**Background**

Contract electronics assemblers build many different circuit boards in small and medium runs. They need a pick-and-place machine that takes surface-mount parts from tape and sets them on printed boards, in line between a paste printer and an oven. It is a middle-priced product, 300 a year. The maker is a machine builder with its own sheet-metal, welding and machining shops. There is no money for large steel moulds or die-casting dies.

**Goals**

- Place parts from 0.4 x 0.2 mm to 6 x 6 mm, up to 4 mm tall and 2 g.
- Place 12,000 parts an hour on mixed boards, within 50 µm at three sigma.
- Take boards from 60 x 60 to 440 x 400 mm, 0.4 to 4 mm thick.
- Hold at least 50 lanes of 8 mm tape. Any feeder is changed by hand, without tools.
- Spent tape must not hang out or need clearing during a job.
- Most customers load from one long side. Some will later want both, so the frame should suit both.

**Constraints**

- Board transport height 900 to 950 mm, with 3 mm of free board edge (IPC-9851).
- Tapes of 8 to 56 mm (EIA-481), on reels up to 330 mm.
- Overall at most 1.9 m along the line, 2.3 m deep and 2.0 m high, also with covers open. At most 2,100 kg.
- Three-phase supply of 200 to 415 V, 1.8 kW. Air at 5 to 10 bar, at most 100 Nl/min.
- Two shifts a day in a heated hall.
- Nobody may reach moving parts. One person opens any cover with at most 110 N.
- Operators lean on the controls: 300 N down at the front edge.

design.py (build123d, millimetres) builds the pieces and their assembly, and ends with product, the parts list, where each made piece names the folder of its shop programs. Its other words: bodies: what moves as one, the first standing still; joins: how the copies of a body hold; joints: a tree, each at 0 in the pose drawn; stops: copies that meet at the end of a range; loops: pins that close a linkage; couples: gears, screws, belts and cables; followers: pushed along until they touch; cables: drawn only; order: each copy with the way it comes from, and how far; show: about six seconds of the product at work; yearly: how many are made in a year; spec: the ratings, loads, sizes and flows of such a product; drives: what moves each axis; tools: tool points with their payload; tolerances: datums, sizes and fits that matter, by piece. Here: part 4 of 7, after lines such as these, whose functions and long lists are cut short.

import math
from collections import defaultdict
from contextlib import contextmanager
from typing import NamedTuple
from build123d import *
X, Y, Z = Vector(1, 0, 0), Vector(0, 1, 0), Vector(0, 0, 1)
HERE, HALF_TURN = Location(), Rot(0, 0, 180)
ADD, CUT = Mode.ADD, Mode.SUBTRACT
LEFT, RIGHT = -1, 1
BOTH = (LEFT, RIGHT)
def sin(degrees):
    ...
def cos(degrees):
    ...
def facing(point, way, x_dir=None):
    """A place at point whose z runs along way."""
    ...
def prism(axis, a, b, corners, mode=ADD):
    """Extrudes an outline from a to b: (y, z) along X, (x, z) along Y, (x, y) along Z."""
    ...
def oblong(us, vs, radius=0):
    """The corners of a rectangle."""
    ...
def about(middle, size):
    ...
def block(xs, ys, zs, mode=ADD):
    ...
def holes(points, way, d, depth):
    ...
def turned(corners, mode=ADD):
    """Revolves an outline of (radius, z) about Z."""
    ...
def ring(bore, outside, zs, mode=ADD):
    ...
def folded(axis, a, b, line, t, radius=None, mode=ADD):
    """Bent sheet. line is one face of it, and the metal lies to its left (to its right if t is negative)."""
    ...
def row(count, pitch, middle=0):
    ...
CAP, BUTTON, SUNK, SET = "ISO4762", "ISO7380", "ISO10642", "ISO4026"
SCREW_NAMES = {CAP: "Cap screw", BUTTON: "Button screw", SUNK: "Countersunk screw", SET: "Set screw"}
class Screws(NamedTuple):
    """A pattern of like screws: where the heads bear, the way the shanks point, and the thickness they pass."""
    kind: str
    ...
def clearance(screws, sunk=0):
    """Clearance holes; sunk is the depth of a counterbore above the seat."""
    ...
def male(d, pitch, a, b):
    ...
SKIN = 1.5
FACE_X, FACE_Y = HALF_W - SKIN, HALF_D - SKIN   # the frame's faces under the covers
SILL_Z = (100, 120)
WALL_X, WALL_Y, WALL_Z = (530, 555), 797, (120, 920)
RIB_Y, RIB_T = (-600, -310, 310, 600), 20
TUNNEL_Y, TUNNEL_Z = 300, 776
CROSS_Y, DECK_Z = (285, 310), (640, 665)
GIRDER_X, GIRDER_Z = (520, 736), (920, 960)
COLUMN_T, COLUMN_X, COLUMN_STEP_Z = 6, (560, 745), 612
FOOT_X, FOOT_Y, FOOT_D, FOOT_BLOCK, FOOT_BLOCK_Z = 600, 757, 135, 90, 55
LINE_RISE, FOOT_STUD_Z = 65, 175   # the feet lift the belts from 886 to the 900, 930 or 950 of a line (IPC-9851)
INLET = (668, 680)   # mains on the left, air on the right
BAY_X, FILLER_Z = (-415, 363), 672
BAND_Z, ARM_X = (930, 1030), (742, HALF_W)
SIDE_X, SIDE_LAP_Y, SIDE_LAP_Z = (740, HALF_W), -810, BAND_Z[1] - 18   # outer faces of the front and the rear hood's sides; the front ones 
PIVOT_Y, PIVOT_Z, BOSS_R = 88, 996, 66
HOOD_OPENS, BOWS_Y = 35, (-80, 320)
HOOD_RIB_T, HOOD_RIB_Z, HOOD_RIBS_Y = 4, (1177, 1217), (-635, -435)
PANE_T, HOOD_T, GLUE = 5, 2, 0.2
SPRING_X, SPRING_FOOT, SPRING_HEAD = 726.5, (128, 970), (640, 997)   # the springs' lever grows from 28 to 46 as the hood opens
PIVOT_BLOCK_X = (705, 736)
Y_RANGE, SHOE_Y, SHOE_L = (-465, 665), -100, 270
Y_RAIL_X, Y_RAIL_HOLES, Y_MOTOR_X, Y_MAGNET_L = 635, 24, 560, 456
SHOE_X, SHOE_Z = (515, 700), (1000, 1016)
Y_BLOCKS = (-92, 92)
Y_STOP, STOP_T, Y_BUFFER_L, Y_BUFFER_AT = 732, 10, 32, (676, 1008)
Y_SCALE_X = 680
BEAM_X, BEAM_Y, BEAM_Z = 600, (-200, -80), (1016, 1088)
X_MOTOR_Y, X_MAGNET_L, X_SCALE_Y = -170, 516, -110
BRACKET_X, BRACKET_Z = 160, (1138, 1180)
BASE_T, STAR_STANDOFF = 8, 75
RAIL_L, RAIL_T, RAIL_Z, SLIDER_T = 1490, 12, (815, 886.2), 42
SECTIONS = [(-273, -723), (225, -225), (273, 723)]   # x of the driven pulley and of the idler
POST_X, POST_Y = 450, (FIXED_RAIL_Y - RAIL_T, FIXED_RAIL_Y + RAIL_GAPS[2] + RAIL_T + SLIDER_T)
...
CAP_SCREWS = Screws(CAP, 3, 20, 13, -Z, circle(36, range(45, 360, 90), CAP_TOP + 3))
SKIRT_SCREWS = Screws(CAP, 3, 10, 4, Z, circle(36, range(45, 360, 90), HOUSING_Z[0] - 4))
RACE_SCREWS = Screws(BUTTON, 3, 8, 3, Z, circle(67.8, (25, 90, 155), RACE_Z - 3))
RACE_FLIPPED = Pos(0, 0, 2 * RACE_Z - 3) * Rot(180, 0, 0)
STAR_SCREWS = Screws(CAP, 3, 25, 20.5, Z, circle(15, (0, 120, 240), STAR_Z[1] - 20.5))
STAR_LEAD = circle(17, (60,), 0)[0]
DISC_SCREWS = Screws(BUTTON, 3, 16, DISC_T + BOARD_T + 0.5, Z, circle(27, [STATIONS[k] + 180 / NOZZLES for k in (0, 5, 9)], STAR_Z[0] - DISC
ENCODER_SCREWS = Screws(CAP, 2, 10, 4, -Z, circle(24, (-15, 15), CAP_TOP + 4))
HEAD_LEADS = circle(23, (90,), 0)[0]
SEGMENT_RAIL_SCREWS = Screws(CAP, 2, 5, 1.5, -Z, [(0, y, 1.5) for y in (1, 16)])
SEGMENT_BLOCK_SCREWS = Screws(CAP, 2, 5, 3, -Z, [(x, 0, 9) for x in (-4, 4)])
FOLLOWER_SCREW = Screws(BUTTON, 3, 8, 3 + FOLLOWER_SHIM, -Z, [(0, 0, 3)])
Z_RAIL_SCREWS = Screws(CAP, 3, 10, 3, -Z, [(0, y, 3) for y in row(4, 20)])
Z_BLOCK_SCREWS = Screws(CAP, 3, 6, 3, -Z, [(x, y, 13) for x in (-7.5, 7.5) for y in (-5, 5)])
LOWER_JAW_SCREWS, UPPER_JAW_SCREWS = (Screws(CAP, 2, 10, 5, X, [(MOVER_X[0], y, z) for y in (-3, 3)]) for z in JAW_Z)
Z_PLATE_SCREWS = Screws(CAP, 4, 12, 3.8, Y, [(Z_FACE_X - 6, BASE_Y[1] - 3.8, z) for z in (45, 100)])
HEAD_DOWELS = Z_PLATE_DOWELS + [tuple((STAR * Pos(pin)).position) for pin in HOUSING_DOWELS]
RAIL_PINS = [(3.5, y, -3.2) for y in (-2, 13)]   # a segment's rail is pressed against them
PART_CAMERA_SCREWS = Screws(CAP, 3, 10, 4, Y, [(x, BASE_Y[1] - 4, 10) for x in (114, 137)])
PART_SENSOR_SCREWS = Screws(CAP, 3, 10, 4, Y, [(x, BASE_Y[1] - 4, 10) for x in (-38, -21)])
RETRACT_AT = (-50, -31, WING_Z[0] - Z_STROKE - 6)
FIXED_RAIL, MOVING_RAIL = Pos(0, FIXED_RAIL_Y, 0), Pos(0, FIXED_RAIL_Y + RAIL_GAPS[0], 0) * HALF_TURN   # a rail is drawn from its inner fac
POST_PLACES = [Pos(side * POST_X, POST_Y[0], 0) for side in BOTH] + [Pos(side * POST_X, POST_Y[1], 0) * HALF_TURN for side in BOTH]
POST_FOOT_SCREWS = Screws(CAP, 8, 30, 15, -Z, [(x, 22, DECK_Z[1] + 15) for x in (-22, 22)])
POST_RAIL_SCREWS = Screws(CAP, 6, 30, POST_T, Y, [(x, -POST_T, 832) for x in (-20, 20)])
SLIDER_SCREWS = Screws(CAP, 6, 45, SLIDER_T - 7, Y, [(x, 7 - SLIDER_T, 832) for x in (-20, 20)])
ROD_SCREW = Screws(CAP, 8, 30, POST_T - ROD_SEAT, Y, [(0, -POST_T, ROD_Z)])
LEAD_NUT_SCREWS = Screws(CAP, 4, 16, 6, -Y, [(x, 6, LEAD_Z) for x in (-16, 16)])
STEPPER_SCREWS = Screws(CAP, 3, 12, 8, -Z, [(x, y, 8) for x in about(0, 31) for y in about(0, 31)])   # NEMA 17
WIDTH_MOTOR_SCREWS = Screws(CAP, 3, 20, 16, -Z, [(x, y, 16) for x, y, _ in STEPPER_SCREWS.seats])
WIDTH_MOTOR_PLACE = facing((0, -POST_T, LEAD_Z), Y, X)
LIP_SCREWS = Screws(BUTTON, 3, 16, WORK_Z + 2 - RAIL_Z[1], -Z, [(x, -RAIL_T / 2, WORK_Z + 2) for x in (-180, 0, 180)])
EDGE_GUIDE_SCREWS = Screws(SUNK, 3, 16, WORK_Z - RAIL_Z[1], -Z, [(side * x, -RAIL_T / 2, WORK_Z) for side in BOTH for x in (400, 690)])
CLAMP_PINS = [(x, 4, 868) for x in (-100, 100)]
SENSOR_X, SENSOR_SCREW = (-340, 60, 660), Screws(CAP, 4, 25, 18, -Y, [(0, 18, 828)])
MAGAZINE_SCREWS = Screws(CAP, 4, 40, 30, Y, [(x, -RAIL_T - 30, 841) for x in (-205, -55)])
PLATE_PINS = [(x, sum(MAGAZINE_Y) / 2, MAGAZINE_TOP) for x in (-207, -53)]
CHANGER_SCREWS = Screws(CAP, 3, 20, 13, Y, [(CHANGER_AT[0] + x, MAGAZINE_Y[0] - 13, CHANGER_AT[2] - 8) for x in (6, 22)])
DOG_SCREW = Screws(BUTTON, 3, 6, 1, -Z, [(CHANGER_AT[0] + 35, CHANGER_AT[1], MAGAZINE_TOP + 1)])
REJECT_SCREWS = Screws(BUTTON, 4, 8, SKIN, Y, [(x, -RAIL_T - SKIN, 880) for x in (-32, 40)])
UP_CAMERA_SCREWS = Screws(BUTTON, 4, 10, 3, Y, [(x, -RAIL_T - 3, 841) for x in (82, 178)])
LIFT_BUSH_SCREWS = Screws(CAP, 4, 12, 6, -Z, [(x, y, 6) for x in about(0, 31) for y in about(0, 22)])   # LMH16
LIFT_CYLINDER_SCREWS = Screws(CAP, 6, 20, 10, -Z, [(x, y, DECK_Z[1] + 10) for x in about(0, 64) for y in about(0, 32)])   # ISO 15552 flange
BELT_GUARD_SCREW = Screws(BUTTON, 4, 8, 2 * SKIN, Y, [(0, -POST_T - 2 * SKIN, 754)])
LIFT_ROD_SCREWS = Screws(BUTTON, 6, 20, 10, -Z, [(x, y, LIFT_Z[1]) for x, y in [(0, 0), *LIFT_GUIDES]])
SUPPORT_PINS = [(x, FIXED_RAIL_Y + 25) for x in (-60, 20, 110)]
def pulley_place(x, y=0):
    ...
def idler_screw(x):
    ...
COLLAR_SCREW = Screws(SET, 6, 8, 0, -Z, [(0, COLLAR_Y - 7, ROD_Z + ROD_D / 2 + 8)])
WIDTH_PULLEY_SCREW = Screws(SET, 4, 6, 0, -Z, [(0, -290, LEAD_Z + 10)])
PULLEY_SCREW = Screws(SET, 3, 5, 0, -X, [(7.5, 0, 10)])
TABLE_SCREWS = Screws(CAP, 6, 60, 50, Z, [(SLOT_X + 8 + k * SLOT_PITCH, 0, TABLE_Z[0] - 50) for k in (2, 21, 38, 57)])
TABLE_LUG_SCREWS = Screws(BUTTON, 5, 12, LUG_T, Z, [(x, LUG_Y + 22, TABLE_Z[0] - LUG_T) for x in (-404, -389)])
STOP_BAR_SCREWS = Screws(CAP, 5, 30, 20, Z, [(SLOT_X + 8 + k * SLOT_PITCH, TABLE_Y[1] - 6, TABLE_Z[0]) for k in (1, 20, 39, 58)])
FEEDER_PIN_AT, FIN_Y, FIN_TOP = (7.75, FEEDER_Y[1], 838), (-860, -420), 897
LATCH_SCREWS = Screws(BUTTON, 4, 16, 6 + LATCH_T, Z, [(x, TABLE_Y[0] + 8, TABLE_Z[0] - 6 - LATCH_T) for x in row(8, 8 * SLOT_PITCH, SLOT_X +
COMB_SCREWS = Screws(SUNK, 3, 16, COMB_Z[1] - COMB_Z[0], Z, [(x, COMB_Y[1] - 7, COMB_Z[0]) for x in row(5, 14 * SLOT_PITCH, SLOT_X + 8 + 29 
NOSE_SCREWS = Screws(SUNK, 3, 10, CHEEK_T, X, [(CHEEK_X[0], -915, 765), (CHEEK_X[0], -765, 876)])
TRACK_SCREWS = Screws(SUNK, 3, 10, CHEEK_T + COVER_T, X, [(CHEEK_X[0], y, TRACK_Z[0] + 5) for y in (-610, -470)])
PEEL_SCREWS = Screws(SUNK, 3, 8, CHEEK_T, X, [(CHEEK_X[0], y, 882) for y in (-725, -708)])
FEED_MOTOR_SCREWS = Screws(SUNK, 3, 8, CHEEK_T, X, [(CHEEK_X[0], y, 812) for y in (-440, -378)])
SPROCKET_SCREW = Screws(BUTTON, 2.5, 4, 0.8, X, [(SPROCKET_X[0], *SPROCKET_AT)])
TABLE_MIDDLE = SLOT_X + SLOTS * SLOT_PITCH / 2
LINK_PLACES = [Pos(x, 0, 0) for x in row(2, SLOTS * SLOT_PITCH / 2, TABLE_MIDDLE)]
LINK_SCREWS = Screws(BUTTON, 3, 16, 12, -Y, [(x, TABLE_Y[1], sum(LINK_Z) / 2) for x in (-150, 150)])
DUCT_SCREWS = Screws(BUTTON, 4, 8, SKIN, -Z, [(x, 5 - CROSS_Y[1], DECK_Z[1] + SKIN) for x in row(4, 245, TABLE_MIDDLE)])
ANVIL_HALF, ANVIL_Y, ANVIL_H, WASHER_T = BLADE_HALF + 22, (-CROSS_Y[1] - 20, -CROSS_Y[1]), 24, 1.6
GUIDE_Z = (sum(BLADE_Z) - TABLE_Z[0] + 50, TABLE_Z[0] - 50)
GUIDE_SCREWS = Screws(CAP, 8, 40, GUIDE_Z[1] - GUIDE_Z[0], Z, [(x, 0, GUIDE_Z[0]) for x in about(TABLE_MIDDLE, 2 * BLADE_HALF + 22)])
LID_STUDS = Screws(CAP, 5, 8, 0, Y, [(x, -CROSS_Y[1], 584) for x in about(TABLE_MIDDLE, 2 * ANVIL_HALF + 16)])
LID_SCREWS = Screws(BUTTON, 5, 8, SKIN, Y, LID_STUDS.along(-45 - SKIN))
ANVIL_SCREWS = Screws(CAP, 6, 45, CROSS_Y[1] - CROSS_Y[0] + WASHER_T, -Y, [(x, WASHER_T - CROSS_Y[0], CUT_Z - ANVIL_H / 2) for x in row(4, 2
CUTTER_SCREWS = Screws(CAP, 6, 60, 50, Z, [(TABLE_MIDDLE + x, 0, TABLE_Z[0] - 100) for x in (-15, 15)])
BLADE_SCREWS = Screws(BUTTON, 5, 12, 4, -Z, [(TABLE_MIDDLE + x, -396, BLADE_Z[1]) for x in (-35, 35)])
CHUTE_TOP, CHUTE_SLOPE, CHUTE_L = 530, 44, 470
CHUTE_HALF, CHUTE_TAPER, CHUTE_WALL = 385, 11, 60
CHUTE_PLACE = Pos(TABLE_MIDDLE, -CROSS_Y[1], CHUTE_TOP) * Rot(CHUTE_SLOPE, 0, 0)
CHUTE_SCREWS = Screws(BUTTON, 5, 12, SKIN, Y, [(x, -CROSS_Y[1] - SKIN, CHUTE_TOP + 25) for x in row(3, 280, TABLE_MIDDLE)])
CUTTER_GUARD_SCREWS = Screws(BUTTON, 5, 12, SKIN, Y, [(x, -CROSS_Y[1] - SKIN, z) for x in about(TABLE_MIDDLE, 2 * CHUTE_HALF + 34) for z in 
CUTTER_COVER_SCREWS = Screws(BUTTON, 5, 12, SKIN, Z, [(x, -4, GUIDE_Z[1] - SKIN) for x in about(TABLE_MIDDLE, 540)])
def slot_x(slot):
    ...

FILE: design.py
def make_chute_lid():
    """Lies on the chute's walls and rises to 11 mm under the blade, so that no hand gets to the edge from below."""
    ears, lower, rise = ANVIL_HALF + 18, 30 - CHUTE_L, 24
    knee = (CHUTE_WALL * sin(CHUTE_SLOPE) - 45) / cos(CHUTE_SLOPE)
    narrow = CHUTE_HALF + 3 + (lower + 30) * math.tan(math.radians(CHUTE_TAPER))
    with BuildPart() as part:
        folded(X, -ears, ears, [(lower, CHUTE_WALL), (knee, CHUTE_WALL), (knee + rise * sin(CHUTE_SLOPE), CHUTE_WALL + rise * cos(CHUTE_SLOPE))], SKIN)
        for side in BOTH:
            prism(Z, CHUTE_WALL, CHUTE_WALL + SKIN, [(side * x, y) for x, y in ((narrow, lower), (CHUTE_HALF + 3, -30), (ears, -20), (ears, lower))], CUT)
        clearance(LID_SCREWS.at(CHUTE_PLACE.inverse()))
    return part.part


# ================================================================ electrics and air, on the outer faces of the walls

# name: side, (y, z) on the wall, (width, height, depth)
UNITS = {
    "Mains filter": (LEFT, (-INLET[1], 400), (60, 200, 70)),
    "Breaker": (LEFT, (-545, 800), (54, 90, 70)),
    "Drive contactor": (LEFT, (-470, 800), (45, 85, 90)),
    "Safety relay": (LEFT, (-400, 800), (30, 100, 110)),
    "Logic supply": (LEFT, (-530, 400), (60, 125, 125)),
    "Head supply": (LEFT, (-420, 400), (60, 125, 125)),
    "Fuse block": (LEFT, (-530, 240), (70, 90, 80)),
    "DC link supply": (LEFT, (-110, 560), (90, 240, 150)),
    "Transformer": (LEFT, (455, 330), (230, 220, 160)),
    "Computer": (RIGHT, (0, 235), (300, 150, 110)),   # behind the side panel's louvres
    "Motion controller": (RIGHT, (-100, 610), (180, 140, 60)),
    "Stepper driver": (RIGHT, (110, 610), (180, 140, 50)),
    "Valve terminal": (RIGHT, (455, 600), (110, 90, 60)),
    "Air unit": (RIGHT, (INLET[1], 400), (120, 200, 80)),
}
AMPLIFIERS, AMPLIFIER_SIZE = [(y, 560) for y in row(3, 80, 70)], (60, 240, 150)
IO_BOARD_AT = (-80, 400)
FAN_SCREWS = Screws(CAP, 4, 45, 38, -Z, [(x, y, 38) for x in about(0, 105) for y in about(0, 105)])
HOOD_SWITCH_X, HOOD_SWITCH_Y, HOOD_SWITCH_Z = (711, 735), (-800, -690), (TOP_OF_GIRDER, TOP_OF_GIRDER + 28)
LOCK_AT, LOCK_STROKE, STRIKE_Y = (sum(HOOD_SWITCH_X) / 2, HOOD_SWITCH_Y[0], 976), 12, (-815, -803)
HOOD_SWITCH_SCREWS = Screws(CAP, 5, 40, 28, -Z, [(LOCK_AT[0], y, HOOD_SWITCH_Z[1]) for y in (-745, -705)])
STRIKE_SCREWS = Screws(CAP, 5, 16, 6.5, -Y, [(LOCK_AT[0], STRIKE_Y[0] + 6.5, z) for z in STRIKE_Z])
PARK_AT, PARK_FOOT_T = (-697, -230), 4
PARK_SCREWS = Screws(CAP, 4, 12, PARK_FOOT_T, -Z, [(PARK_AT[0], y, TOP_OF_GIRDER + PARK_FOOT_T) for y in about(PARK_AT[1], 42)])


def on_wall(side, y, z):
    return facing((side * WALL_X[1], y, z), X * side, Y * side)


def unit_screws(name):
    return ear_screws(UNITS[name][2], *((8, 16) if name == "Transformer" else (5, 12)))


def wall_screws(side):
    screws = [unit_screws(name).at(on_wall(side, *at)) for name, (wall, at, _) in UNITS.items() if wall == side]
    if side == LEFT:
        return screws + [ear_screws(AMPLIFIER_SIZE).at(on_wall(side, *at)) for at in AMPLIFIERS] + [FAN_SCREWS.at(on_wall(side, *FAN_AT))]
    return screws + [SPACER_STUDS.at(on_wall(side, *IO_BOARD_AT) * Pos(0, 0, 10))]


def make_unit(name):
    return make_boxed_unit(UNITS[name][2], unit_screws(name).d)


def make_fan():
    with BuildPart() as part:
        prism(Z, 0, 38, oblong(about(0, 120), about(0, 120), 6))
        ring(44, 114, (0, 38), CUT)
        for angle in range(0, 360, 30):
            with Locations(Rot(0, 0, angle) * Pos(39.5, 0, 19) * Rot(35, 0, 0)):
                Box(40, 1.6, 36)
        clearance(FAN_SCREWS)
    return part.part


def make_inlet_gland():
    with BuildPart() as part:
        turned([(5.5, -10), (10, -10), (10, 0), (13, 0), (13, 20), (9, 26), (5.5, 26)])
    return part.part


def make_hood_switch():
    """Its bolt keeps the hood shut until the axes stand still."""
    with BuildPart() as part:
        prism(Z, *HOOD_SWITCH_Z, oblong(HOOD_SWITCH_X, HOOD_SWITCH_Y, 2))
        holes([LOCK_AT], Y, 8.1, 10)
        holes([Vector(LOCK_AT) + Y * 10], Y, 12.1, 10 + LOCK_STROKE)
        clearance(HOOD_SWITCH_SCREWS)
    return part.part


def make_lock_bolt():
    with BuildPart() as part:
        turned([(0, -20), (6, -20), (6, -10), (4, -10), (4, 10), (3, 11), (0, 11)])
    return part.part


def make_hood_magnet():
    """The coded strike, which takes the bolt."""
    with BuildPart() as part:
        prism(Y, *STRIKE_Y, oblong(HOOD_SWITCH_X, (939, 1017), 3))
        holes([(LOCK_AT[0], STRIKE_Y[1], LOCK_AT[2])], -Y, 10, 10)
        clearance(STRIKE_SCREWS, sunk=6)
    return part.part


def make_park_switch():
    """Sees the left shoe's aluminium 2 mm above it, with the gantry between -265 and +5."""
    xs = about(PARK_AT[0], 13)
    with BuildPart() as part:
        prism(X, *xs, oblong(about(PARK_AT[1], 26), (TOP_OF_GIRDER, SHOE_Z[0] - 2), 2))
        block(xs, about(PARK_AT[1], 54), (TOP_OF_GIRDER, TOP_OF_GIRDER + PARK_FOOT_T))
        clearance(PARK_SCREWS)
    return part.part


# ================================================================ putting it together

PLACES, SCREW_SIZES, JOINS = defaultdict(list), {}, []
BODIES, STEPS, BODY = defaultdict(list, frame=[]), [[]], ["frame"]
ENDS = (HERE, HALF_TURN)   # right and left, or front and rear


def copies(name, places=HERE, body=None):
    """Lists copies of a piece, and gives their names."""
    names = []
    for place in [places] if isinstance(places, Location) else places:
        PLACES[name].append(place)
        names.append(f"{name}-{len(PLACES[name])}")
    BODIES[body or BODY[-1]] += names
    return names


def step(names, way=None, travel=0, **how):
    """way is where they come from, or a list of straight moves from their place outward."""
    if isinstance(way, list):
        how["path"] = [list(Vector(move)) for move in way]
    elif way is not None:
        how.update({"from": list(way.normalized()), "travel": travel})
    STEPS[-1].append({"put": names, **how})
    return names


def fit(name, places=HERE, way=None, travel=0, body=None, **how):
    return step(copies(name, places, body), way, travel, **how)


def up(place):
    return place.z_axis.direction


def turn(place, way):
    return (place * Pos(way)).position - place.position


def screw(screws, places=HERE, body=None, then=()):
    """then: the further way out from a cramped place."""
    name = f"{SCREW_NAMES[screws.kind]} M{screws.d}x{screws.length}"
    SCREW_SIZES[name] = f"{screws.kind} M{screws.d}x{screws.length}"
    by_way = defaultdict(list)
    for place in [places] if isinstance(places, Location) else places:
        moved = screws.at(place)
        by_way[tuple(round(v, 6) for v in -moved.way)] += [facing(seat, -moved.way) for seat in moved.seats]
    for way, seats in by_way.items():
        fit(name, seats, [Vector(way) * (screws.length + 1), *then] if then else Vector(way), screws.length + 1, body)


def join(how, names, others):
    """Joins each copy to its partner, or all to one."""
    JOINS.extend([name, other, how] for name, other in zip(names, others * len(names) if len(others) == 1 else others))
    return names


@contextmanager
def moving(body):
    BODY.append(body)
    yield
    BODY.pop()


@contextmanager
def aside(group, way, travel=0):
    """What is fitted inside is built on the bench, and then goes in as one."""
    STEPS.append([])
    yield
    steps = STEPS.pop()
    STEPS[-1].append({"group": group, "steps": steps})
    step(["@" + group], way, travel)


def bearing(name, place, way, travel, inner_body, outer_body=None):
    return step(copies(name + " outer", place, outer_body) + copies(name + " inner", place, inner_body), way, travel)


def weld_frame():
    sills = fit("Sill", ENDS)
    feet = [end * Pos(FOOT_X, y, 0) for end in ENDS for y in (-FOOT_Y, FOOT_Y)]
    join("weld", fit("Foot block", [Pos(0, 0, FOOT_BLOCK_Z) * foot for foot in feet], -Z, 50), [sills[0]] * 2 + [sills[1]] * 2)
    walls = join("weld", fit("Right wall", HERE, Z, 50) + fit("Left wall", HERE, Z, 50), sills)
    for name in ("Front cross wall", "Rear cross wall", "Cable tray", "Deck"):
        join("weld", walls, fit(name, HERE, Z, 820))
    for bar in fit("Table bar", [Pos(0, y, 0) for y in TABLE_BARS_Y], Z, 320):
        join("weld", walls, [bar])
    for fence in fit("Cutter fence", [Pos(x, 0, 0) for x in about(TABLE_MIDDLE, 2 * CHUTE_HALF + 6)], Z, 320):
        join("weld", ["Table bar-2", "Front cross wall-1"], [fence])
    for end, wall, sill in zip(ENDS, walls, sills):
        ribs = join("weld", fit("Rib", [end * Pos(0, y, 0) for y in RIB_Y], turn(end, X), 220), [wall])
        join("weld", ribs, [sill])
        join("weld", ribs[1:3], fit("Shelf", end, Z, 160))
        girder = fit("Girder", end, Z, 50)
        join("weld", ribs + [wall], girder)
        join("weld", fit("Girder strip", [end * Pos(0, way * (WALL_Y + TUNNEL_Y) / 2, 0) for way in BOTH], Z, 50), girder)
    for name, side in (("Door column", RIGHT), ("Switch column", LEFT)):
        for end, sill, girder in zip(ENDS, sills[::side], ["Girder-1", "Girder-2"][::side]):
            tie = join("weld", fit("Column tie", end * Pos(side * sum(TIE_X) / 2, 0, 0), Z, 50), [girder])
            column = fit(name, end, turn(end, -Y), 60)
            join("weld", column * 2, [sill, *tie])
            join("weld", fit("Column filler", end * Pos(side * (WALL_X[0] + TIE_T / 2), 0, 0), turn(end, X * -side), 40), column)
    join("press", fit("Column grommet", facing((POST_AT[0], COLUMN_T - FACE_Y, POST_Z[0] + 18), Y), [Y * 12, X * 120]), ["Door column-1"])
    for end, wall, girder in zip(ENDS, walls, ("Girder-1", "Girder-2")):
        side = turn(end, X).X
        for name, (y, z, _) in zip(("Tray grommet", "Large wall grommet", "Small wall grommet"), WALL_PORTS):
            join("press", fit(name, facing((side * WALL_X[1], y, z), X * side), X * side, 220), [wall])
        ys = [-PORTS_Y[1], *PORTS_Y[:len(PORTS_Y) if side > 0 else 1]]
        join("press", fit("Girder grommet", [end * Pos(PORT_X, y, TOP_OF_GIRDER) for y in ys], Z, 50), [girder])
    fit("Foot nut", [Pos(0, 0, FOOT_BLOCK_Z - 10) * foot for foot in feet], -Z, 20)
    fit("Levelling foot", feet, -Z, 140)


def fit_board(name, place):
    fit("Board spacer", [place * Pos(x, y, -10) for x, y in BOARD_HOLES], up(place), 10)
    fit(name, place, up(place), 220)
    screw(BOARD_SCREWS, place)


def fit_electrics():
    for name, (side, at, _) in UNITS.items():
        fit(name, on_wall(side, *at), X * side, 220)
        screw(unit_screws(name), on_wall(side, *at))
    places = [on_wall(LEFT, *at) for at in AMPLIFIERS]
    fit("Servo amplifier", places, -X, 220)
    screw(ear_screws(AMPLIFIER_SIZE), places)
    fit("Fan", on_wall(LEFT, *FAN_AT), -X, 220)
    screw(FAN_SCREWS, on_wall(LEFT, *FAN_AT))
    fit_board("IO board", on_wall(RIGHT, *IO_BOARD_AT) * Pos(0, 0, 10))
    fit("Earth lug", facing(EARTH_STUD.along(EARTH_STUD.grip)[0], -X), -X, 220)
    screw(EARTH_STUD)
    fit("Inlet gland", [end * facing((*INLET, SILL_Z[0]), -Z) for end in ENDS], -Z, 60)


def fit_lift():
    places = [Pos(x, y, DECK_Z[1]) for x, y in LIFT_GUIDES]
    fit("Lift bush", places, Z, 340)
    screw(LIFT_BUSH_SCREWS, places)
    step(copies("Lift cylinder") + copies("Lift piston", body="lift table"), Z, 310)
    screw(LIFT_CYLINDER_SCREWS)
    with moving("lift table"):
        fit("Lift rod", [Pos(x, y, 0) for x, y in LIFT_GUIDES], Z, 380)
        table = fit("Lift table", HERE, Z, 210)
        screw(LIFT_ROD_SCREWS)
        join("magnet", fit("Support pin", [Pos(x, y, LIFT_Z[1]) for x, y in SUPPORT_PINS], Z, 200), table)


def fit_rail(name, rail):
    """A rail is built on the bench with its three belts and its clamp, and slides in through the tunnel."""
    inward = turn(rail, Y)
    with aside(name, [inward * 2, Z * 20, X * 1520]):
        fit("Conveyor rail", rail)
        for k, (driven, idler) in enumerate(SECTIONS, 1):
            drive, wheel = f"{name} drive {k}", f"{name} idler {k}"
            motor, pulley = rail * pulley_place(driven, -RAIL_T), rail * pulley_place(driven)
            step(copies("Belt motor", motor) + copies("Belt motor shaft", motor, drive), -inward, 40)
            screw(STEPPER_SCREWS, motor)
            fit("Drive pulley", pulley, inward, 20, drive)
            screw(PULLEY_SCREW, pulley, drive)
            with aside(wheel, inward, 20):
                rim = fit("Idler pulley", rail * pulley_place(idler), body=wheel)
                outer, _ = bearing("Idler bearing", rail * pulley_place(idler, 1), -inward, 10, BODY[-1], wheel)
                join("press", [outer], rim)
            screw(idler_screw(idler), rail)
            fit("Edge belt", rail * Pos((driven + idler) / 2, 0, 0), in_place="wound")
        fit("Clamp blade", rail, inward, 20, f"{name} clamp")
        fit("Clamp pin", [rail * facing(pin, Y) for pin in CLAMP_PINS], inward, 20)
        fit("Edge guide", rail, Z, 10)
        screw(EDGE_GUIDE_SCREWS, rail)
        fit("Clamp lip", rail, Z, 10)
        screw(LIP_SCREWS, rail)

def fit_conveyor():
    seat = facing((0, 0, LEAD_Z), -Y)
    shafts = ("left lead screw", "right lead screw")
    posts = fit("Conveyor post", POST_PLACES[:2], Z, 310)
    screw(POST_FOOT_SCREWS, POST_PLACES[:2])
    sliders = [MOVING_RAIL * Pos(-side * POST_X, -RAIL_T, 0) for side in BOTH]
    for side, shaft, post, front, rear, slider in zip(BOTH, shafts, posts, POST_PLACES, POST_PLACES[2:], sliders):
        lane = Pos(side * POST_X, 0, 0)
        outer, inner = bearing("Lead bearing", front * seat, Y, 1100, shaft)
        join("press", [outer], [post])
        fit("Guide rod", lane, Y, 1100)
        fit("Stop collar", lane, Y, 1100)
        screw(COLLAR_SCREW, lane)
        lead, _ = step(copies("Lead screw", lane, shaft) + copies("Lead nut", slider, "moving rail"), Y, 1150)
        join("press", [inner], [lead])
        with moving("moving rail"):
            with aside(f"slider {side + 2}", Y, 780):
                carrier = fit("Slider", slider)
                join("press", fit("Ball bush", slider * facing((0, 0, ROD_Z), -Y), Y, 50), carrier)
            screw(LEAD_NUT_SCREWS, slider)
        with aside(f"rear post {side + 2}", Y, 600):
            rear_post = fit("Conveyor post", rear)
            outer, inner = bearing("Lead bearing", rear * seat, -Y, 50, shaft)
            join("press", [outer], rear_post)
            join("press", [inner], [lead])
            if side == LEFT:
                _, rotor = step(copies("Width motor", rear * WIDTH_MOTOR_PLACE) + copies("Width motor rotor", rear * WIDTH_MOTOR_PLACE, shaft), Y, 10)
                screw(WIDTH_MOTOR_SCREWS, rear * WIDTH_MOTOR_PLACE)
                join("press", [rotor], [lead])
            else:
                join("glue", fit("Width home sensor", rear, Y, 30), rear_post)
        screw(POST_FOOT_SCREWS, rear)
        screw(ROD_SCREW, [front, rear])
    fit("Belt guard back", HERE, -Y, 600)
    for side, shaft in zip(BOTH, shafts):
        fit("Width pulley", Pos(side * POST_X, 0, 0), -Y, 570, shaft)
        screw(WIDTH_PULLEY_SCREW, Pos(side * POST_X, 0, 0), shaft)
    fit("Width belt", in_place="wound")
    fit("Belt guard", HERE, -Y, 600)
    screw(BELT_GUARD_SCREW, POST_PLACES[:2])
    fit_rail("fixed rail", FIXED_RAIL)
    screw(POST_RAIL_SCREWS, POST_PLACES[:2])
    with moving("moving rail"):
        fit_rail("moving rail", MOVING_RAIL)
        screw(SLIDER_SCREWS, sliders, then=[Y * 10, Z * 200])
    sensors = [FIXED_RAIL * Pos(x, 0, 0) for x in SENSOR_X]
    fit("Board sensor", sensors, Y, 40)
    screw(SENSOR_SCREW, sensors)
    with aside("changer", -Y, 600):
        fit("Nozzle magazine", FIXED_RAIL)
        step(copies("Changer cylinder", FIXED_RAIL) + copies("Changer rod", FIXED_RAIL, "lock plate"), -Y, 20)
        screw(CHANGER_SCREWS, FIXED_RAIL)
        fit("Lock plate", FIXED_RAIL, Z, 10, "lock plate")
        fit("Clamp pin", [FIXED_RAIL * Pos(pin) for pin in PLATE_PINS], Z, 20)
        screw(DOG_SCREW, FIXED_RAIL, "lock plate")
    screw(MAGAZINE_SCREWS, FIXED_RAIL)
    for name, screws in (("Reject bin", REJECT_SCREWS), ("Upward camera", UP_CAMERA_SCREWS)):
        fit(name, FIXED_RAIL, -Y, 600)
        screw(screws, FIXED_RAIL)
    fit("Bay cover", HERE, [Y * 26, -Z * 320, Y * 520])
    for side in BOTH:
        screw(DECK_COVER_SCREWS.hand(side))


def fit_feeder_table():
    for side, name in zip(BOTH, ("Left bay floor", "Right bay floor")):
        fit(name, HERE, [Z * 10, -X * side * 100, -Y * 40, Z * 320])
        screw(BAY_FLOOR_SCREW.hand(side), [Pos(0, y, 0) for y in TABLE_BARS_Y])
    with aside("cutter", -Z, 60):
        step(copies("Cutter cylinder") + copies("Cutter slide", body="blade"))
        fit("Cutter blade", HERE, Z, 20, "blade")
        screw(BLADE_SCREWS, body="blade")
    screw(CUTTER_SCREWS, Pos(0, TABLE_BARS_Y[1], 0))
    for place in (HERE, Pos(2 * TABLE_MIDDLE, 0, sum(GUIDE_Z)) * Rot(0, 180, 0)):
        fit("Blade guide", place, [turn(place, X * 20), -Z * 30, -Y * 600])
    screw(GUIDE_SCREWS, [Pos(0, y, 0) for y in TABLE_BARS_Y])
    fit("Cutter anvil", HERE, [-Z * 50, -Y * 550])
    fit("Anvil washer", [facing(seat, -Y) for seat in ANVIL_SCREWS.seats], [Y * 15, -Z * 500])
    screw(ANVIL_SCREWS, then=[-Z * 500])
    fit("Tape duct", HERE, [Z * 10, -Y * 40, Z * 320])
    screw(DUCT_SCREWS)
    with aside("table", [Z * 10, -Y * 40, Z * 300]):
        fit("Feeder table")
        fit("Stop bar", HERE, Z, 10)
        screw(STOP_BAR_SCREWS)
        fit("Feeder link", LINK_PLACES, -Y, 10)
        screw(LINK_SCREWS, LINK_PLACES)
        fit("Latch comb", HERE, -Z, 10)
        fit("Latch bar", HERE, -Z, 10)
        screw(LATCH_SCREWS)
    screw(TABLE_SCREWS, [Pos(0, y, 0) for y in TABLE_BARS_Y])
    fit("Table lug", HERE, [-Z * 15, -Y * 60])
    screw(TABLE_LUG_SCREWS)
    fit("Waste chute", CHUTE_PLACE, [-Y * 5, -Z * 20, -Y * 550])
    screw(CHUTE_SCREWS)
    for side, name in zip(BOTH, ("Left cutter guard", "Right cutter guard")):
        fit(name, Pos(TABLE_MIDDLE, 0, 0), [-Z * 15, X * side * 5, -Y * 550])
    screw(CUTTER_GUARD_SCREWS)
    fit("Lid spacer", [facing(seat, -Y) for seat in LID_STUDS.seats], -Y, 10)
    fit("Chute lid", CHUTE_PLACE, [-Y * 20, -Z * 18, -Y * 12, -Z * 12, -Y * 550])
    screw(LID_SCREWS)
    fit("Cutter cover", Pos(TABLE_MIDDLE, 0, 0), [-Z * 3.6, -Y * 100, -Z * 20, -Y * 450])
    screw(CUTTER_COVER_SCREWS, Pos(0, TABLE_BARS_Y[1], 0))


def fit_y_axis():
    fit("Pivot block", HALF_TURN, Z, 200)
    screw(PIVOT_BLOCK_SCREWS, HALF_TURN)
    fit("Park switch", HERE, Z, 50)
    screw(PARK_SCREWS)
    for end, side, girder in zip(ENDS, (RIGHT, LEFT), ("Girder-1", "Girder-2")):
        rail, name = end * Y_RAIL_PLACE, "Right" if side == RIGHT else "Left"
        join("press", fit("Dowel", [end * Pos(pin) for pin in RAIL_DOWELS], Z, 30), [girder])
        fit("Y rail", rail, Z, 30)
        screw(Y_RAIL_SCREWS, rail)
        magnets = [end * Pos(Y_MOTOR_X, y, GIRDER_Z[1]) for y in row(3, Y_MAGNET_L)]
        fit("Y magnets", magnets[::2], Z, 30)
        fit("Y magnets", magnets[1], Z, 30)
        screw(Y_MAGNET_SCREWS, magnets)
        join("glue", fit("Y scale", Pos(side * Y_SCALE_X, SHOE_Y + sum(Y_RANGE) / 2, TOP_OF_GIRDER), Z, 30), [girder])
        with moving("gantry"):
            blocks = [Pos(side * Y_RAIL_X, SHOE_Y + y, GIRDER_Z[1]) for y in Y_BLOCKS]
            for block_place in blocks[::-1]:
                fit("Y block", block_place, -Y, 900)
            with aside(name + " shoe", Z, 50):
                shoe = fit(name + " shoe")
                join("press", fit("Small dowel", [Pos(side * x, y, z) for x, y, z in BEAM_DOWELS], Z, 20), shoe)
                head = Pos((side - 1) * Y_SCALE_X, 0, 0) * Y_HEAD_PLACE
                fit("Y read head", head, -Z, 10)
                screw(Y_HEAD_SCREWS, head)
            screw(Y_BLOCK_SCREWS, blocks)
            # A coil slides in under its fixed carrier on a plastic shim, and its screws lift it off the magnets.
            coil = Pos((side - 1) * Y_MOTOR_X, 0, 0) * Y_COIL_PLACE
            fit("Y coil", coil, -Y, 860)
            screw(Y_COIL_SCREWS, coil)
        for stop, way in (("Front stop", -1), ("Rear stop", 1)):
            fit(stop, end, Z, 60)
            screw(stop_screws(way), end)
            fit("Y buffer", end * facing((Y_BUFFER_AT[0], way * Y_STOP, Y_BUFFER_AT[1]), Y * -way), turn(end, Y * -way), 30)
        step(copies("Hood switch", end) + copies("Lock bolt", end * facing(LOCK_AT, -Y), "front lock" if side == RIGHT else "rear lock"), Z, 150)
        screw(HOOD_SWITCH_SCREWS, end)


def fit_beam():
    with aside("beam", Z, 150):
        beam = fit("Beam")
        fit("X rail", X_RAIL_PLACES, Y, 20)
        screw(X_RAIL_SCREWS, X_RAIL_PLACES)
        for place in X_BLOCK_PLACES[::-1]:
            fit("X block", CARRIAGE * place, -X, 750, "carriage")
        for place in X_MAGNET_PLACES:
            fit("X magnets", place, Z, 20)
        screw(X_MAGNET_SCREWS, X_MAGNET_PLACES)
        join("glue", fit("X scale", Pos(X_HEAD_PLACE.position.X, X_SCALE_Y, BEAM_Z[1]) * Rot(0, 0, 90), Z, 20), beam)
        for side in BOTH:
            lug = HERE if side == RIGHT else X_FLIPPED
            fit("Buffer lug", lug, Y, 40)
            screw(X_LUG_SCREWS, lug)
            fit("X buffer", facing((side * X_LUG_X, *X_BUFFER_AT), X * -side), X * -side, 20)
        fit("Cable gutter", HERE, -Y, 20)
        screw(GUTTER_SCREWS)
        fit("Gutter clamp", HERE, Z, 100)
        screw(GUTTER_CLAMP_SCREWS)
        fit("Gutter cover", HERE, -Y, 60)
        screw(GUTTER_COVER_SCREWS)
    for side, name in zip(BOTH, ("Left end box", "Right end box")):
        screw(BEAM_SCREWS.hand(side))
        fit(name, HERE, Z, 100)
        screw(END_BOX_SCREWS.hand(side))
    fit("Junction box", JUNCTION_PLACE, Z, 20)
    screw(JUNCTION_SCREWS, JUNCTION_PLACE)
    with moving("frame"):
        with aside("trough", Z, 200):
            fit("Pivot block")
            fit("Cable trough", HERE, -X, 20)
            screw(TROUGH_SCREWS)
            fit("Trough clamp", HERE, Z, 30)
            screw(TROUGH_CLAMP_SCREWS)
        screw(PIVOT_BLOCK_SCREWS)
    fit("Cable mast", HERE, Z, 150)
    screw(MAST_SCREWS)
    fit("Mast clamp", HERE, -Y, 20)
    screw(MAST_CLAMP_SCREWS)


def fit_carriage():
    with aside("carriage", [Y * 3, Z * 200]):
        fit("Carriage plate", CARRIAGE)
        plate = ["Carriage plate-1"]
        join("press", fit("Dowel", [CARRIAGE * facing(pin, Y) for pin in BASE_DOWELS], Y, 20), plate)
        fit("Coil bracket", CARRIAGE, -Y, 20)
        screw(BRACKET_SCREWS, CARRIAGE)
        screw(HEEL_SCREWS, CARRIAGE)
        for side, pad in zip(BOTH, (X_FLIPPED, HERE)):
            fit("Buffer pad", CARRIAGE * pad, X * side, 10)
            screw(X_PAD_SCREWS, CARRIAGE * pad)
        fit("X read head", CARRIAGE * X_HEAD_PLACE, -Z, 20)
        screw(X_HEAD_SCREWS, CARRIAGE * X_HEAD_PLACE)
    screw(X_BLOCK_SCREWS, [CARRIAGE * place for place in X_BLOCK_PLACES])
    step(copies("X coil", CARRIAGE) + copies("X coil air duct", CARRIAGE), -Y, 120)
    screw(X_COIL_SCREWS, CARRIAGE)
    fit("Board camera", CARRIAGE, -Y, 40)
    screw(CAMERA_SCREWS, CARRIAGE)
    fit("Shelf post", [CARRIAGE * Pos(x, y, BRACKET_Z[1]) for x, y in SHELF_POSTS], Z, 40)
    fit("Board shelf", CARRIAGE, Z, 20)
    screw(SHELF_SCREWS, CARRIAGE)
    fit("Shelf clamp", CARRIAGE, Z, 30)
    screw(SHELF_CLAMP_SCREWS, CARRIAGE)
    fit_board("Head board", CARRIAGE * HEAD_BOARD_PLACE)
    for name, size, place in (("Vacuum valve block", EJECTOR_SIZE, EJECTOR_PLACE), ("Head drive", HEAD_DRIVE_SIZE, HEAD_DRIVE_PLACE), ("Camera hub", CAMERA_HUB_SIZE, CAMERA_HUB_PLACE)):
        fit(name, CARRIAGE * place, Z, 130)
        screw(ear_screws(size, 4, 8), CARRIAGE * place)


HEAD_PLACE = CARRIAGE * HEAD
STAR_PLACE = HEAD_PLACE * STAR
SEGMENT_PLACES = [HEAD_PLACE * station(angle) for angle in STATIONS]


def fit_star():
    """The shaft, the star and its fourteen segments."""
    axis = up(STAR_PLACE)
    shaft = fit("Star shaft", STAR_PLACE)
    join("glue", fit("Transmitter rotor", STAR_PLACE, axis, 120), shaft)
    star = fit("Star", STAR_PLACE, -axis, 20)
    screw(STAR_SCREWS, STAR_PLACE)
    join("press", fit("Lead seal", STAR_PLACE * Pos(*STAR_LEAD[:2], STAR_Z[1] - STAR_SCREWS.grip), -axis, 30), star)
    fit("Disc seal", STAR_PLACE * Pos(0, 0, STAR_Z[0] + O_RING_DEPTH / 2), -axis, 10)
    disc = fit("Valve disc", STAR_PLACE, -axis, 20)
    join("press", fit("Lead seal", STAR_PLACE * Pos(0, 0, STAR_Z[0] - DISC_T), -axis, 10), disc)
    for angle in STATIONS:
        place = STAR_PLACE * Rot(0, 0, angle) * facing((-DISC_R, 0, VALVE_Z), -X)
        fit("Segment valve", place, up(place), 20)
    fit("Board washer", [STAR_PLACE * Pos(point) for point in DISC_SCREWS.along(BOARD_T)], -axis, 10)
    fit("Segment board", STAR_PLACE * Pos(0, 0, DISC_SCREWS.seats[0][2] + BOARD_T) * Rot(180, 0, 0), -axis, 10)
    screw(DISC_SCREWS, STAR_PLACE)
    for k, place in enumerate(SEGMENT_PLACES, 1):
        out, body = turn(place, -X), f"segment {k}"
        join("press", fit("Rail pin", [place * SEGMENT_RAIL * Pos(pin) for pin in RAIL_PINS], out, 30), star)
        step(copies("Segment rail", place * SEGMENT_RAIL) + copies("Segment block", place * SEGMENT_BLOCK, body), out, 30)
        screw(SEGMENT_RAIL_SCREWS, place * SEGMENT_RAIL)
        with moving(body):
            carrier = fit("Segment carrier", place, out, 40)
            screw(SEGMENT_BLOCK_SCREWS, place * SEGMENT_BLOCK)
            fit("Follower shim", place * FOLLOWER_PLACE, up(place * FOLLOWER_PLACE), 10)
            fit("Follower", place * FOLLOWER_PLACE, up(place * FOLLOWER_PLACE), 10)
            screw(FOLLOWER_SCREW, place * FOLLOWER_PLACE)
            motor, sleeve = step(copies("Nozzle motor", place) + copies("Nozzle sleeve", place, f"nozzle {k}"), -up(place), 30)
            join("glue", [motor], carrier)
            join("snap", fit("Nozzle" if k % 2 else "Chip nozzle", place, -up(place), 10, f"nozzle {k}"), [sleeve])


def fit_head():
    axis = up(STAR_PLACE)
    housing = fit("Star housing", STAR_PLACE)
    outer, lower = bearing("Lower star bearing", STAR_PLACE * Pos(0, 0, -100), -axis, 20, "star")
    join("press", [outer], housing)
    join("glue", fit("Star stator", STAR_PLACE, axis, 80), housing)
    join("glue", fit("Transmitter stator", STAR_PLACE, -axis, 20), housing)
    fit("Head skirt", STAR_PLACE, -axis, 30)
    screw(SKIRT_SCREWS, STAR_PLACE)
    with moving("star"), aside("star", -axis, 150):
        fit_star()
    join("press", [lower], ["Star shaft-1"])
    join("glue", fit("Star rotor", STAR_PLACE, axis, 100, "star"), ["Star shaft-1"])
    for half, way in ((STAR_PLACE, Y), (STAR_PLACE * RACE_FLIPPED, -Y)):
        fit("Raceway", half, way, 80)
    for half in ENDS:
        for seat in RACE_SCREWS.seats:
            screw(RACE_SCREWS._replace(seats=[seat]), STAR_PLACE * half, then=[turn(STAR_PLACE * half, (*seat[:2], 0))])
    cap = fit("Bearing cap", STAR_PLACE, axis, 40)
    outer, _ = bearing("Upper star bearing", STAR_PLACE * Pos(0, 0, CAP_TOP - 5), axis, 30, "star")
    join("press", [outer], cap)
    fit("Encoder head", STAR_PLACE, axis, 30)
    screw(ENCODER_SCREWS, STAR_PLACE)
    join("glue", fit("Encoder disc", STAR_PLACE, axis, 30, "star"), ["Star shaft-1"])
    fit("Shaft nut", STAR_PLACE, axis, 20, "star")
    cover = fit("Encoder cover", STAR_PLACE, axis, 30)
    join("press", fit("Head grommet", STAR_PLACE * Pos(*HEAD_LEADS[:2], COVER_TOP), axis, 15), cover)
    screw(CAP_SCREWS, STAR_PLACE)
    fit("Rotary union", STAR_PLACE, axis, 30)
    with aside("z unit", turn(STAR_PLACE, -X), 40):
        plate = fit("Z plate", HEAD_PLACE)
        fit("Z rail", HEAD_PLACE * Z_RAIL, X, 20)
        screw(Z_RAIL_SCREWS, HEAD_PLACE * Z_RAIL)
        join("glue", fit("Z magnets", [HEAD_PLACE * motor for motor in Z_MOTORS], X, 20) + fit("Z encoder", HEAD_PLACE, X, 20), plate)
        fit("Retract cylinder", HEAD_PLACE * Pos(RETRACT_AT), -Z, 20)
        with moving("z mover"):
            fit("Z block", HEAD_PLACE * Z_BLOCK, Z, 50)
            with aside("z mover", X, 30):
                mover = fit("Z mover", HEAD_PLACE)
                join("glue", fit("Z coil", [HEAD_PLACE * motor for motor in Z_MOTORS], -X, 10) + fit("Z scale", HEAD_PLACE, -Y, 10), mover)
                for name, screws in (("Lower jaw", LOWER_JAW_SCREWS), ("Upper jaw", UPPER_JAW_SCREWS)):
                    fit(name, HEAD_PLACE, X, 10)
                    screw(screws, HEAD_PLACE)
            screw(Z_BLOCK_SCREWS, HEAD_PLACE * Z_BLOCK)
    with aside("head base", -Y, 20):
        base = fit("Head base", HEAD_PLACE)
        join("press", fit("Small dowel", [HEAD_PLACE * facing(Vector(pin) - Y * BASE_T, Y) for pin in HEAD_DOWELS], Y, 20), base)
    screw(HOUSING_SCREWS, STAR_PLACE)
    screw(Z_PLATE_SCREWS, HEAD_PLACE)
    for name, screws in (("Part camera", PART_CAMERA_SCREWS), ("Part sensor", PART_SENSOR_SCREWS)):
        fit(name, HEAD_PLACE, -Z, 40)
        screw(screws, HEAD_PLACE)


def fit_covers():
    for end in ENDS:
        fit("Side panel", end, turn(end, X), 30)
        for y in RIB_Y[1:3]:
            screw(RIB_SCREWS[y], end)
    for name, end, side in (("Console cover", HERE, RIGHT), ("Switch cover", HERE, LEFT), ("Rear left cover", HALF_TURN, RIGHT), ("Rear right cover", HALF_TURN, LEFT)):
        fit(name, end, turn(end, X * side - Y), 100)
        screw(RIB_SCREWS[RIB_Y[0]].hand(side), end)
    screw(COLUMN_SCREWS)
    fit("Column door", HERE, -Y, 30)
    screw(DOOR_SCREWS)
    fit("Rear panel", HALF_TURN, Y, 40)
    with aside("guard", -Y, 220):
        fit("Guard bar")
        fit("Guide comb", HERE, -Z, 10)
        screw(COMB_SCREWS)
        for side, name in zip(BOTH, ("Left filler", "Right filler")):
            fit(name, HERE, X * side, 10)
            screw(GUARD_SCREWS.at(Pos(abs(BAY_X[side > 0]) + SKIN, 0, 0)).hand(side))
    for side in BOTH:
        screw(FILLER_SCREWS.hand(side), ENDS)
    with aside("main switch", -Y, 100):
        fit("Switch recess", SWITCH_PLACE)
        step(copies("Main switch", SWITCH_PLACE) + copies("Main switch collar", SWITCH_PLACE) + copies("Main switch knob", SWITCH_PLACE, "main switch"), -Y, 100)
        screw(SWITCH_BODY_SCREWS, SWITCH_PLACE)
        fit("Switch nut", [SWITCH_PLACE * facing(seat, -Z) for seat in SWITCH_BODY_SCREWS.along(SWITCH_BODY_SCREWS.grip)], Y, 60)
    screw(SWITCH_SCREWS)
    columns = ["Door column-2", "Switch column-2", "Door column-1", "Switch column-1"]
    join("glue", fit("Hood buffer", [end * Pos(shift, 0, 0) for end in ENDS[::-1] for shift in (0, -1310)], Z, 20), columns)


def spring_place(hood, side):
    return facing((side * SPRING_X, hood * SPRING_FOOT[0], SPRING_FOOT[1]), (0, hood * (SPRING_HEAD[0] - SPRING_FOOT[0]), SPRING_HEAD[1] - SPRING_FOOT[1]), X)


HOODS, SIDES = {"rear": 1, "front": -1}, {"left": LEFT, "right": RIGHT}


def fit_hood(name):
    hood, title = HOODS[name], name.capitalize()
    end = HERE if hood < 0 else HALF_TURN
    way_out = [-Z * 200, -Y * 400] if hood < 0 else [Z * 150, -Y * 450, Z * 400]
    pivots = [facing((side * PIVOT_BLOCK_X[1], hood * PIVOT_Y, PIVOT_Z), X * side) for side in BOTH]
    for hand, side in SIDES.items():
        spring = spring_place(hood, side)
        step(copies("Gas spring rod", spring, f"{name} {hand} spring rod") + copies("Gas spring tube", spring, f"{name} {hand} spring tube"), Z, 400)
        fit("Short spring pin", facing((side * SPRING_FOOT_X, hood * SPRING_FOOT[0], SPRING_FOOT[1]), X * side), X * side, 30)
    with moving(name + " hood"):
        with aside(name + " hood", [Y * hood * 35, Z * 560]):
            band = fit("Hood band", end)
            arms = [fit("Hood arm", end * place, X * side, 20)[0] for side, place in zip(BOTH, (Pos(-sum(ARM_X), 0, 0), HERE)[::-hood])]
            join("weld", arms, band)
            eyes = [facing((side * SPRING_HEAD_X, hood * SPRING_HEAD[0], SPRING_HEAD[1]), X * side) for side in BOTH]
            join("weld", [fit("Spring boss", eye, -up(eye), 20)[0] for eye in eyes], arms)
            seats = join("weld", fit("Hood packing", [Pos(side * (SIDE_X[0] + ARM_X[0]) / 2, 0, 0) for side in BOTH], Z, 100), arms) if hood < 0 else arms
            sides = join("weld", [fit(f"{title} hood {hand} side", HERE, Z, 100)[0] for hand in SIDES], seats)
            border = join("weld", fit(title + " window frame", end, Z, 500), band)
            join("weld", sides, border)
            bows = fit("Roof bow", [Pos(0, y, 0) for y in BOWS_Y], -Z, 520) if hood < 0 else []
            for bow in bows:
                join("weld", sides, [bow])
            tapes = join("glue", fit(title + " window tape", end, Y * hood, 40), border)
            join("glue", fit(title + " pane", end, Y * hood, 40), tapes)
            flanges = join("glue", fit(title + " flange tape", [Pos(0, sum(FLANGE_Y[hood]) / 2, 0) * half for half in ENDS[::-1]], Z, 100), sides)
            if hood < 0:
                tapes = tapes + join("glue", fit("Bow tape", [Pos(0, y, 0) for y in BOWS_Y], Z, 100), bows)
                join("glue", fit("Left roof edge", HERE, Z, 100) + fit("Right roof edge", HERE, Z, 100), flanges)
                join("glue", fit("Slot strip", HERE, -Y, 40), band)
                join("glue", [fit("Hood rib", Pos(side * (SIDE_X[0] - HOOD_T - HOOD_RIB_T / 2), 0, 0), [X * -side * 30, -Z * 320])[0] for side in BOTH], sides)
            join("glue", tapes + flanges, fit(title + " roof", HERE, Z, 100))
            fit("Hood magnet", end, Y * -hood, 20)
            screw(STRIKE_SCREWS, end)
            join("press", [fit("Pivot bush", pivot, up(pivot), 20)[0] for pivot in pivots], arms)
        for side in BOTH:
            fit("Long spring pin", facing((side * SPRING_HEAD_X, hood * SPRING_HEAD[0], SPRING_HEAD[1]), X * -side), [X * -side * 450, *way_out])
    for side, pivot in zip(BOTH, pivots):
        fit("Pivot cap", pivot, X * side, 30)
        screw(PIVOT_SCREWS._replace(seats=[PIVOT_SCREWS.seats[hood > 0]]).hand(side))


def fit_console():
    for name in ("Left post bracket", "Right post bracket"):
        fit(name, Pos(POST_AT[0], 0, 0), -Y, 40)
    screw(FORK_SCREWS)
    face = up(DESK_PLACE)
    with aside("console", -Y, 100):
        post = fit("Console post")
        join("weld", fit("Post cap", HERE, -Z, 10), post)
        join("weld", fit("Monitor plate", HERE, -Y, 10), post)
        back = join("weld", fit("Desk back", HERE, -Y, 10), post)
        cheeks = join("weld", fit("Desk cheek", [Pos(x, 0, 0) for x in (DESK_X[0], DESK_X[1] - 3)], -Y, 10), back)
        join("weld", cheeks, fit("Desk top", HERE, face, 150))
        join("weld", cheeks, fit("Keyboard tray", TRAY_PLACE, up(TRAY_PLACE), 100))
        join("press", fit("Post grommet", facing((POST_AT[0], VESA_Y, MONITOR_LEAD_Z), -Y), -Y, 15), post)
        step(copies("Monitor") + copies("Monitor screen"), -Y, 250)
        screw(VESA_SCREWS)
        for x, base, key in zip(BUTTONS_X, ("Push button base", "Stop button base", "Push button base"), ("Start key", "Stop mushroom", "Halt key")):
            place = DESK_PLACE * Pos(x, 0, 0)
            step(copies(base, place) + copies(key, place, key.lower()), face, 60)
            fit("Button nut", place * Pos(0, 0, -SKIN - 6), -face, 34)
        fit("Keyboard", TRAY_PLACE, up(TRAY_PLACE), 100)
        screw(KEYBOARD_SCREWS, TRAY_PLACE)
        tower = copies("Tower base", TOWER_PLACE)
        for k, name in enumerate(("Green lamp", "Amber lamp", "Red lamp", "Tower cap")):
            tower += copies(name, Pos(*POST_AT, TOWER_LAMP_Z + k * TOWER_LAMP_H))
        step(tower, Z, 30)
        screw(TOWER_SCREW, TOWER_PLACE)
    for side in BOTH:
        screw(POST_SCREWS.hand(side), Pos(POST_AT[0], 0, 0))

def fit_cart():
    lanes = [CART * Pos(side * LEG_X, 0, 0) for side in BOTH]
    with aside("cart", -Y, 900):
        legs = step(copies("Left cart leg", CART) + copies("Right cart leg", CART))
        join("weld", legs, fit("Cart tie", CART, Z, 150))
        join("weld", fit("Leg cap", lanes, -Y, 10), legs)
        join("weld", fit("Dock plate", [CART * Pos(side * DOCK_X, 0, 0) for side in BOTH], Y, 10), legs)
        join("weld", legs, fit("Small reel bar", CART, Z, 50))
        castors = [lane * Pos(0, y, LEG_Z[0]) for lane in lanes for y in CASTORS_Y]
        fit("Castor", castors, -Z, 10)
        screw(CASTOR_SCREWS, castors)
        for side, name in zip(BOTH, ("Left drawer runner", "Right drawer runner")):
            fit(name, CART, -Y, 560)
            screw(RUNNER_SCREWS.hand(side), CART)
    screw(DOCK_SCREWS)
    with aside("bin", [Z * 5, -Y * 500]):
        sides = step(copies("Left bin side", CART) + copies("Right bin side", CART))
        join("weld", sides, fit("Bin front", CART, -Y, 10))
        join("weld", sides, fit("Bin rear", CART, Y, 10))
        join("weld", sides, fit("Bin comb", CART, Z, 350))
        fit("Reel roller", [CART * Pos(0, y, z) for y, z in ROLLERS], Z, 350)
        for side in BOTH:
            screw(ROLLER_SCREWS.hand(side), CART)
        for slot in DIVIDER_SLOTS:
            divider = fit("Reel divider", Pos(slot_x(slot), 0, 0), Z, 310)
            join("rests", divider * 2, ["Bin front-1", "Bin rear-1"])
    for side in BOTH:
        screw(BIN_SCREWS.hand(side), CART, then=[Z * 340, -Y * 450])
    with moving("drawer"), aside("drawer", -Y, 560):
        fit("Drawer tray", CART)
        front = fit("Drawer front", CART, -Y, 10)
        fit("Drawer trim", CART, -Y, 10)
        fit("Drawer rivet", [CART * facing((x, DRAWER_Y[0] - SKIN, z), -Y) for x, z in RIVETS], -Y, 10)
        join("snap", fit("Drawer pull", CART, -Y, 30), front)


def tape_name(slots, colour):
    return f"{colour.capitalize()} tape {TAPE_W[slots]}"


def fit_feeders():
    for k, (slot, slots, colour) in enumerate(FEEDERS, 1):
        place = Pos(slot_x(slot), 0, 0)
        with aside(f"feeder {k}", -Y, 800):
            motor, _ = step(copies("Feed motor", place) + copies("Feed motor output", place, f"sprocket {k}"))
            join("press", fit("Feeder pin", place * facing(FEEDER_PIN_AT, Y), Y, 10), [motor])
            fit("Sprocket", place, -X, 10, f"sprocket {k}")
            screw(SPROCKET_SCREW, place, f"sprocket {k}")
            cheek = fit("Feeder cheek", place, -X, 10)
            screw(FEED_MOTOR_SCREWS, place)
            fit(f"Peel drive {slots}", place, X, 20)
            screw(PEEL_SCREWS, place)
            fit(f"Tape cover {slots}", place, Z, 20)
            fit(f"Tape track {slots}", place, X, 80)
            screw(TRACK_SCREWS, place)
            nose = fit(f"Feeder nose {slots}", place, X, 70)
            screw(NOSE_SCREWS, place)
            join("glue", fit(f"Tape mouth {slots}", place, -Y, 10) + fit("Feeder lamp", place, -Y, 50), nose)
        join("snap", cheek, ["Latch comb-1"])
        reel = fit(f"Reel {slots}", place, [Z * 90, -Y * 420])
        join("rests", reel * 2, ["Reel roller-1", "Reel roller-2"])
        join("linked", fit(tape_name(slots, colour), place, in_place="wound"), reel)


weld_frame()
fit_electrics()
fit_lift()
fit_conveyor()
fit_feeder_table()
fit_y_axis()
with moving("gantry"):
    fit_beam()
with moving("carriage"):
    fit_carriage()
    with aside("head", [Y * 30, Z * 450]):
        fit_head()
    screw(BASE_SCREWS, CARRIAGE)
fit_covers()
fit_hood("rear")
fit_hood("front")
fit_console()
fit_cart()
fit_feeders()


def placed(name, piece):
    return [place * piece for place in PLACES[name]]


# ================================================================ the product

STEEL, SHEET, STAINLESS = "mild steel S235", "steel DC01", "stainless steel 304"
ALU, ALU_SHEET, EXTRUSION = "aluminium 6061-T6", "aluminium 5052-H32", "aluminium 6063-T6"
WHITE, ROOF_WHITE, GREY, BLACK, RED = "#e4e4e8 paint", "#ececee plastic", "#3c3c3e paint", "#161618 paint", "#a01220 paint"
REEL_FINISH = ("#e8e6e0 plastic", "#1e1e20 plastic")
TAPE_FINISH = {"silver": "#b4b8c0 plastic", "blue": "#7890b4 plastic", "grey": "#55585e plastic", "white": "#e8ecf0 plastic"}

MAIN_SWITCH = "three-pole lockable main switch 400 V 16 A"
GAS_SPRING = "gas spring 8/18 with eyes, 537 extended, 40 stroke, 750 N, 200 N of holding friction, oil-damped both ways"
HOOD_LOCK = "coded guard lock with a solenoid linear actuator, two channels and a bolt contact, spring to lock, 1000 N, key release, 24 V 6 W"
Y_CHAINS = "two closed energy chains 26 x 900, self-supporting, bend radius 88, with strain-relief ends"
X_CHAIN = "closed energy chain 28 x 720, self-supporting, bend radius 104, with strain-relief ends"
STOP_BUTTON = "latching emergency stop button 22 mm, two contacts, 24 V"
PUSH_BUTTON = "push button switch 22 mm with return spring, 24 V"
TOWER = "signal tower 52 mm, three LED lamps, 24 V 3 W"
X_MOTOR = "iron-core linear motor coil 56 x 240, 200 N rated, 600 N peak, 320 V 9 A, with PTC"
STAR_MOTOR = "frameless torque motor 60 x 58, 1.5 Nm rated, 4.5 Nm peak, 48 V 15 A"
TRANSMITTER = "contactless rotary power and data transmitter, 24 V 40 W"
STAR_ENCODER = "encoder disc on a hub, 40 mm, 3600 lines and index"   # interpolated 256-fold: 0.44 um at the nozzle
SEGMENT_GUIDE = "miniature linear guide, size 5 x 40, with end stops"
NOZZLE_MOTOR = "hollow-shaft servo motor 10 mm with encoder and driver, 3 mNm rated, 9 mNm peak, 24 V 2 W"
LEAD_SCREW = "lead screw Tr12x3 with turned ends and flanged nut"
WIDTH_MOTOR = "hollow-shaft stepper motor NEMA 17, 0.4 Nm, 24 V 1.7 A"
BELT_MOTOR = "stepper motor NEMA 17, 0.4 Nm, 24 V 1.7 A"
LIFT_CYLINDER = "compact air cylinder 32 x 35 on a flange, double acting, 5 bar, with two end switches"
CHANGER_CYLINDER = "block air cylinder 6 x 4 with a dog on its rod, spring return, 5 bar"
FEED_MOTOR = "flat worm gear motor with encoder, driver and inductive pick-up, 0.15 Nm, 24 V 4 W"
CUTTER_CYLINDER = "twin-rod air cylinder 32 x 30, double acting, 5 bar, with two end switches"


def made(folder, material, finish, **more):
    return {"folder": folder, "material": material, "finish": finish, **more}


def bought(name, finish, grams, **more):
    return {"bought": name, "finish": finish, "grams": grams, **more}


PIECES = {
    "Sill": made("sill", STEEL, WHITE),
    "Foot block": made("foot_block", STEEL, WHITE),
    "Levelling foot": bought("levelling foot M20 x 135, 135 mm plate, 20 kN", "zinc steel", 2460, threads=male(20, 2.5, (0, 0, 40), (0, 0, FOOT_STUD_Z))),
    "Foot nut": {"bought": "ISO4035 M20"},
    "Switch nut": {"bought": "ISO4032 M3"},
    "Left wall": made("left_wall", STEEL, WHITE),
    "Right wall": made("right_wall", STEEL, WHITE),
    "Rib": made("rib", STEEL, WHITE),
    "Shelf": made("shelf", STEEL, WHITE),
    "Front cross wall": made("front_cross_wall", STEEL, GREY),
    "Rear cross wall": made("rear_cross_wall", STEEL, GREY),
    "Deck": made("deck", STEEL, GREY),
    "Table bar": made("table_bar", STEEL, GREY),
    "Girder": made("girder", STEEL, GREY),
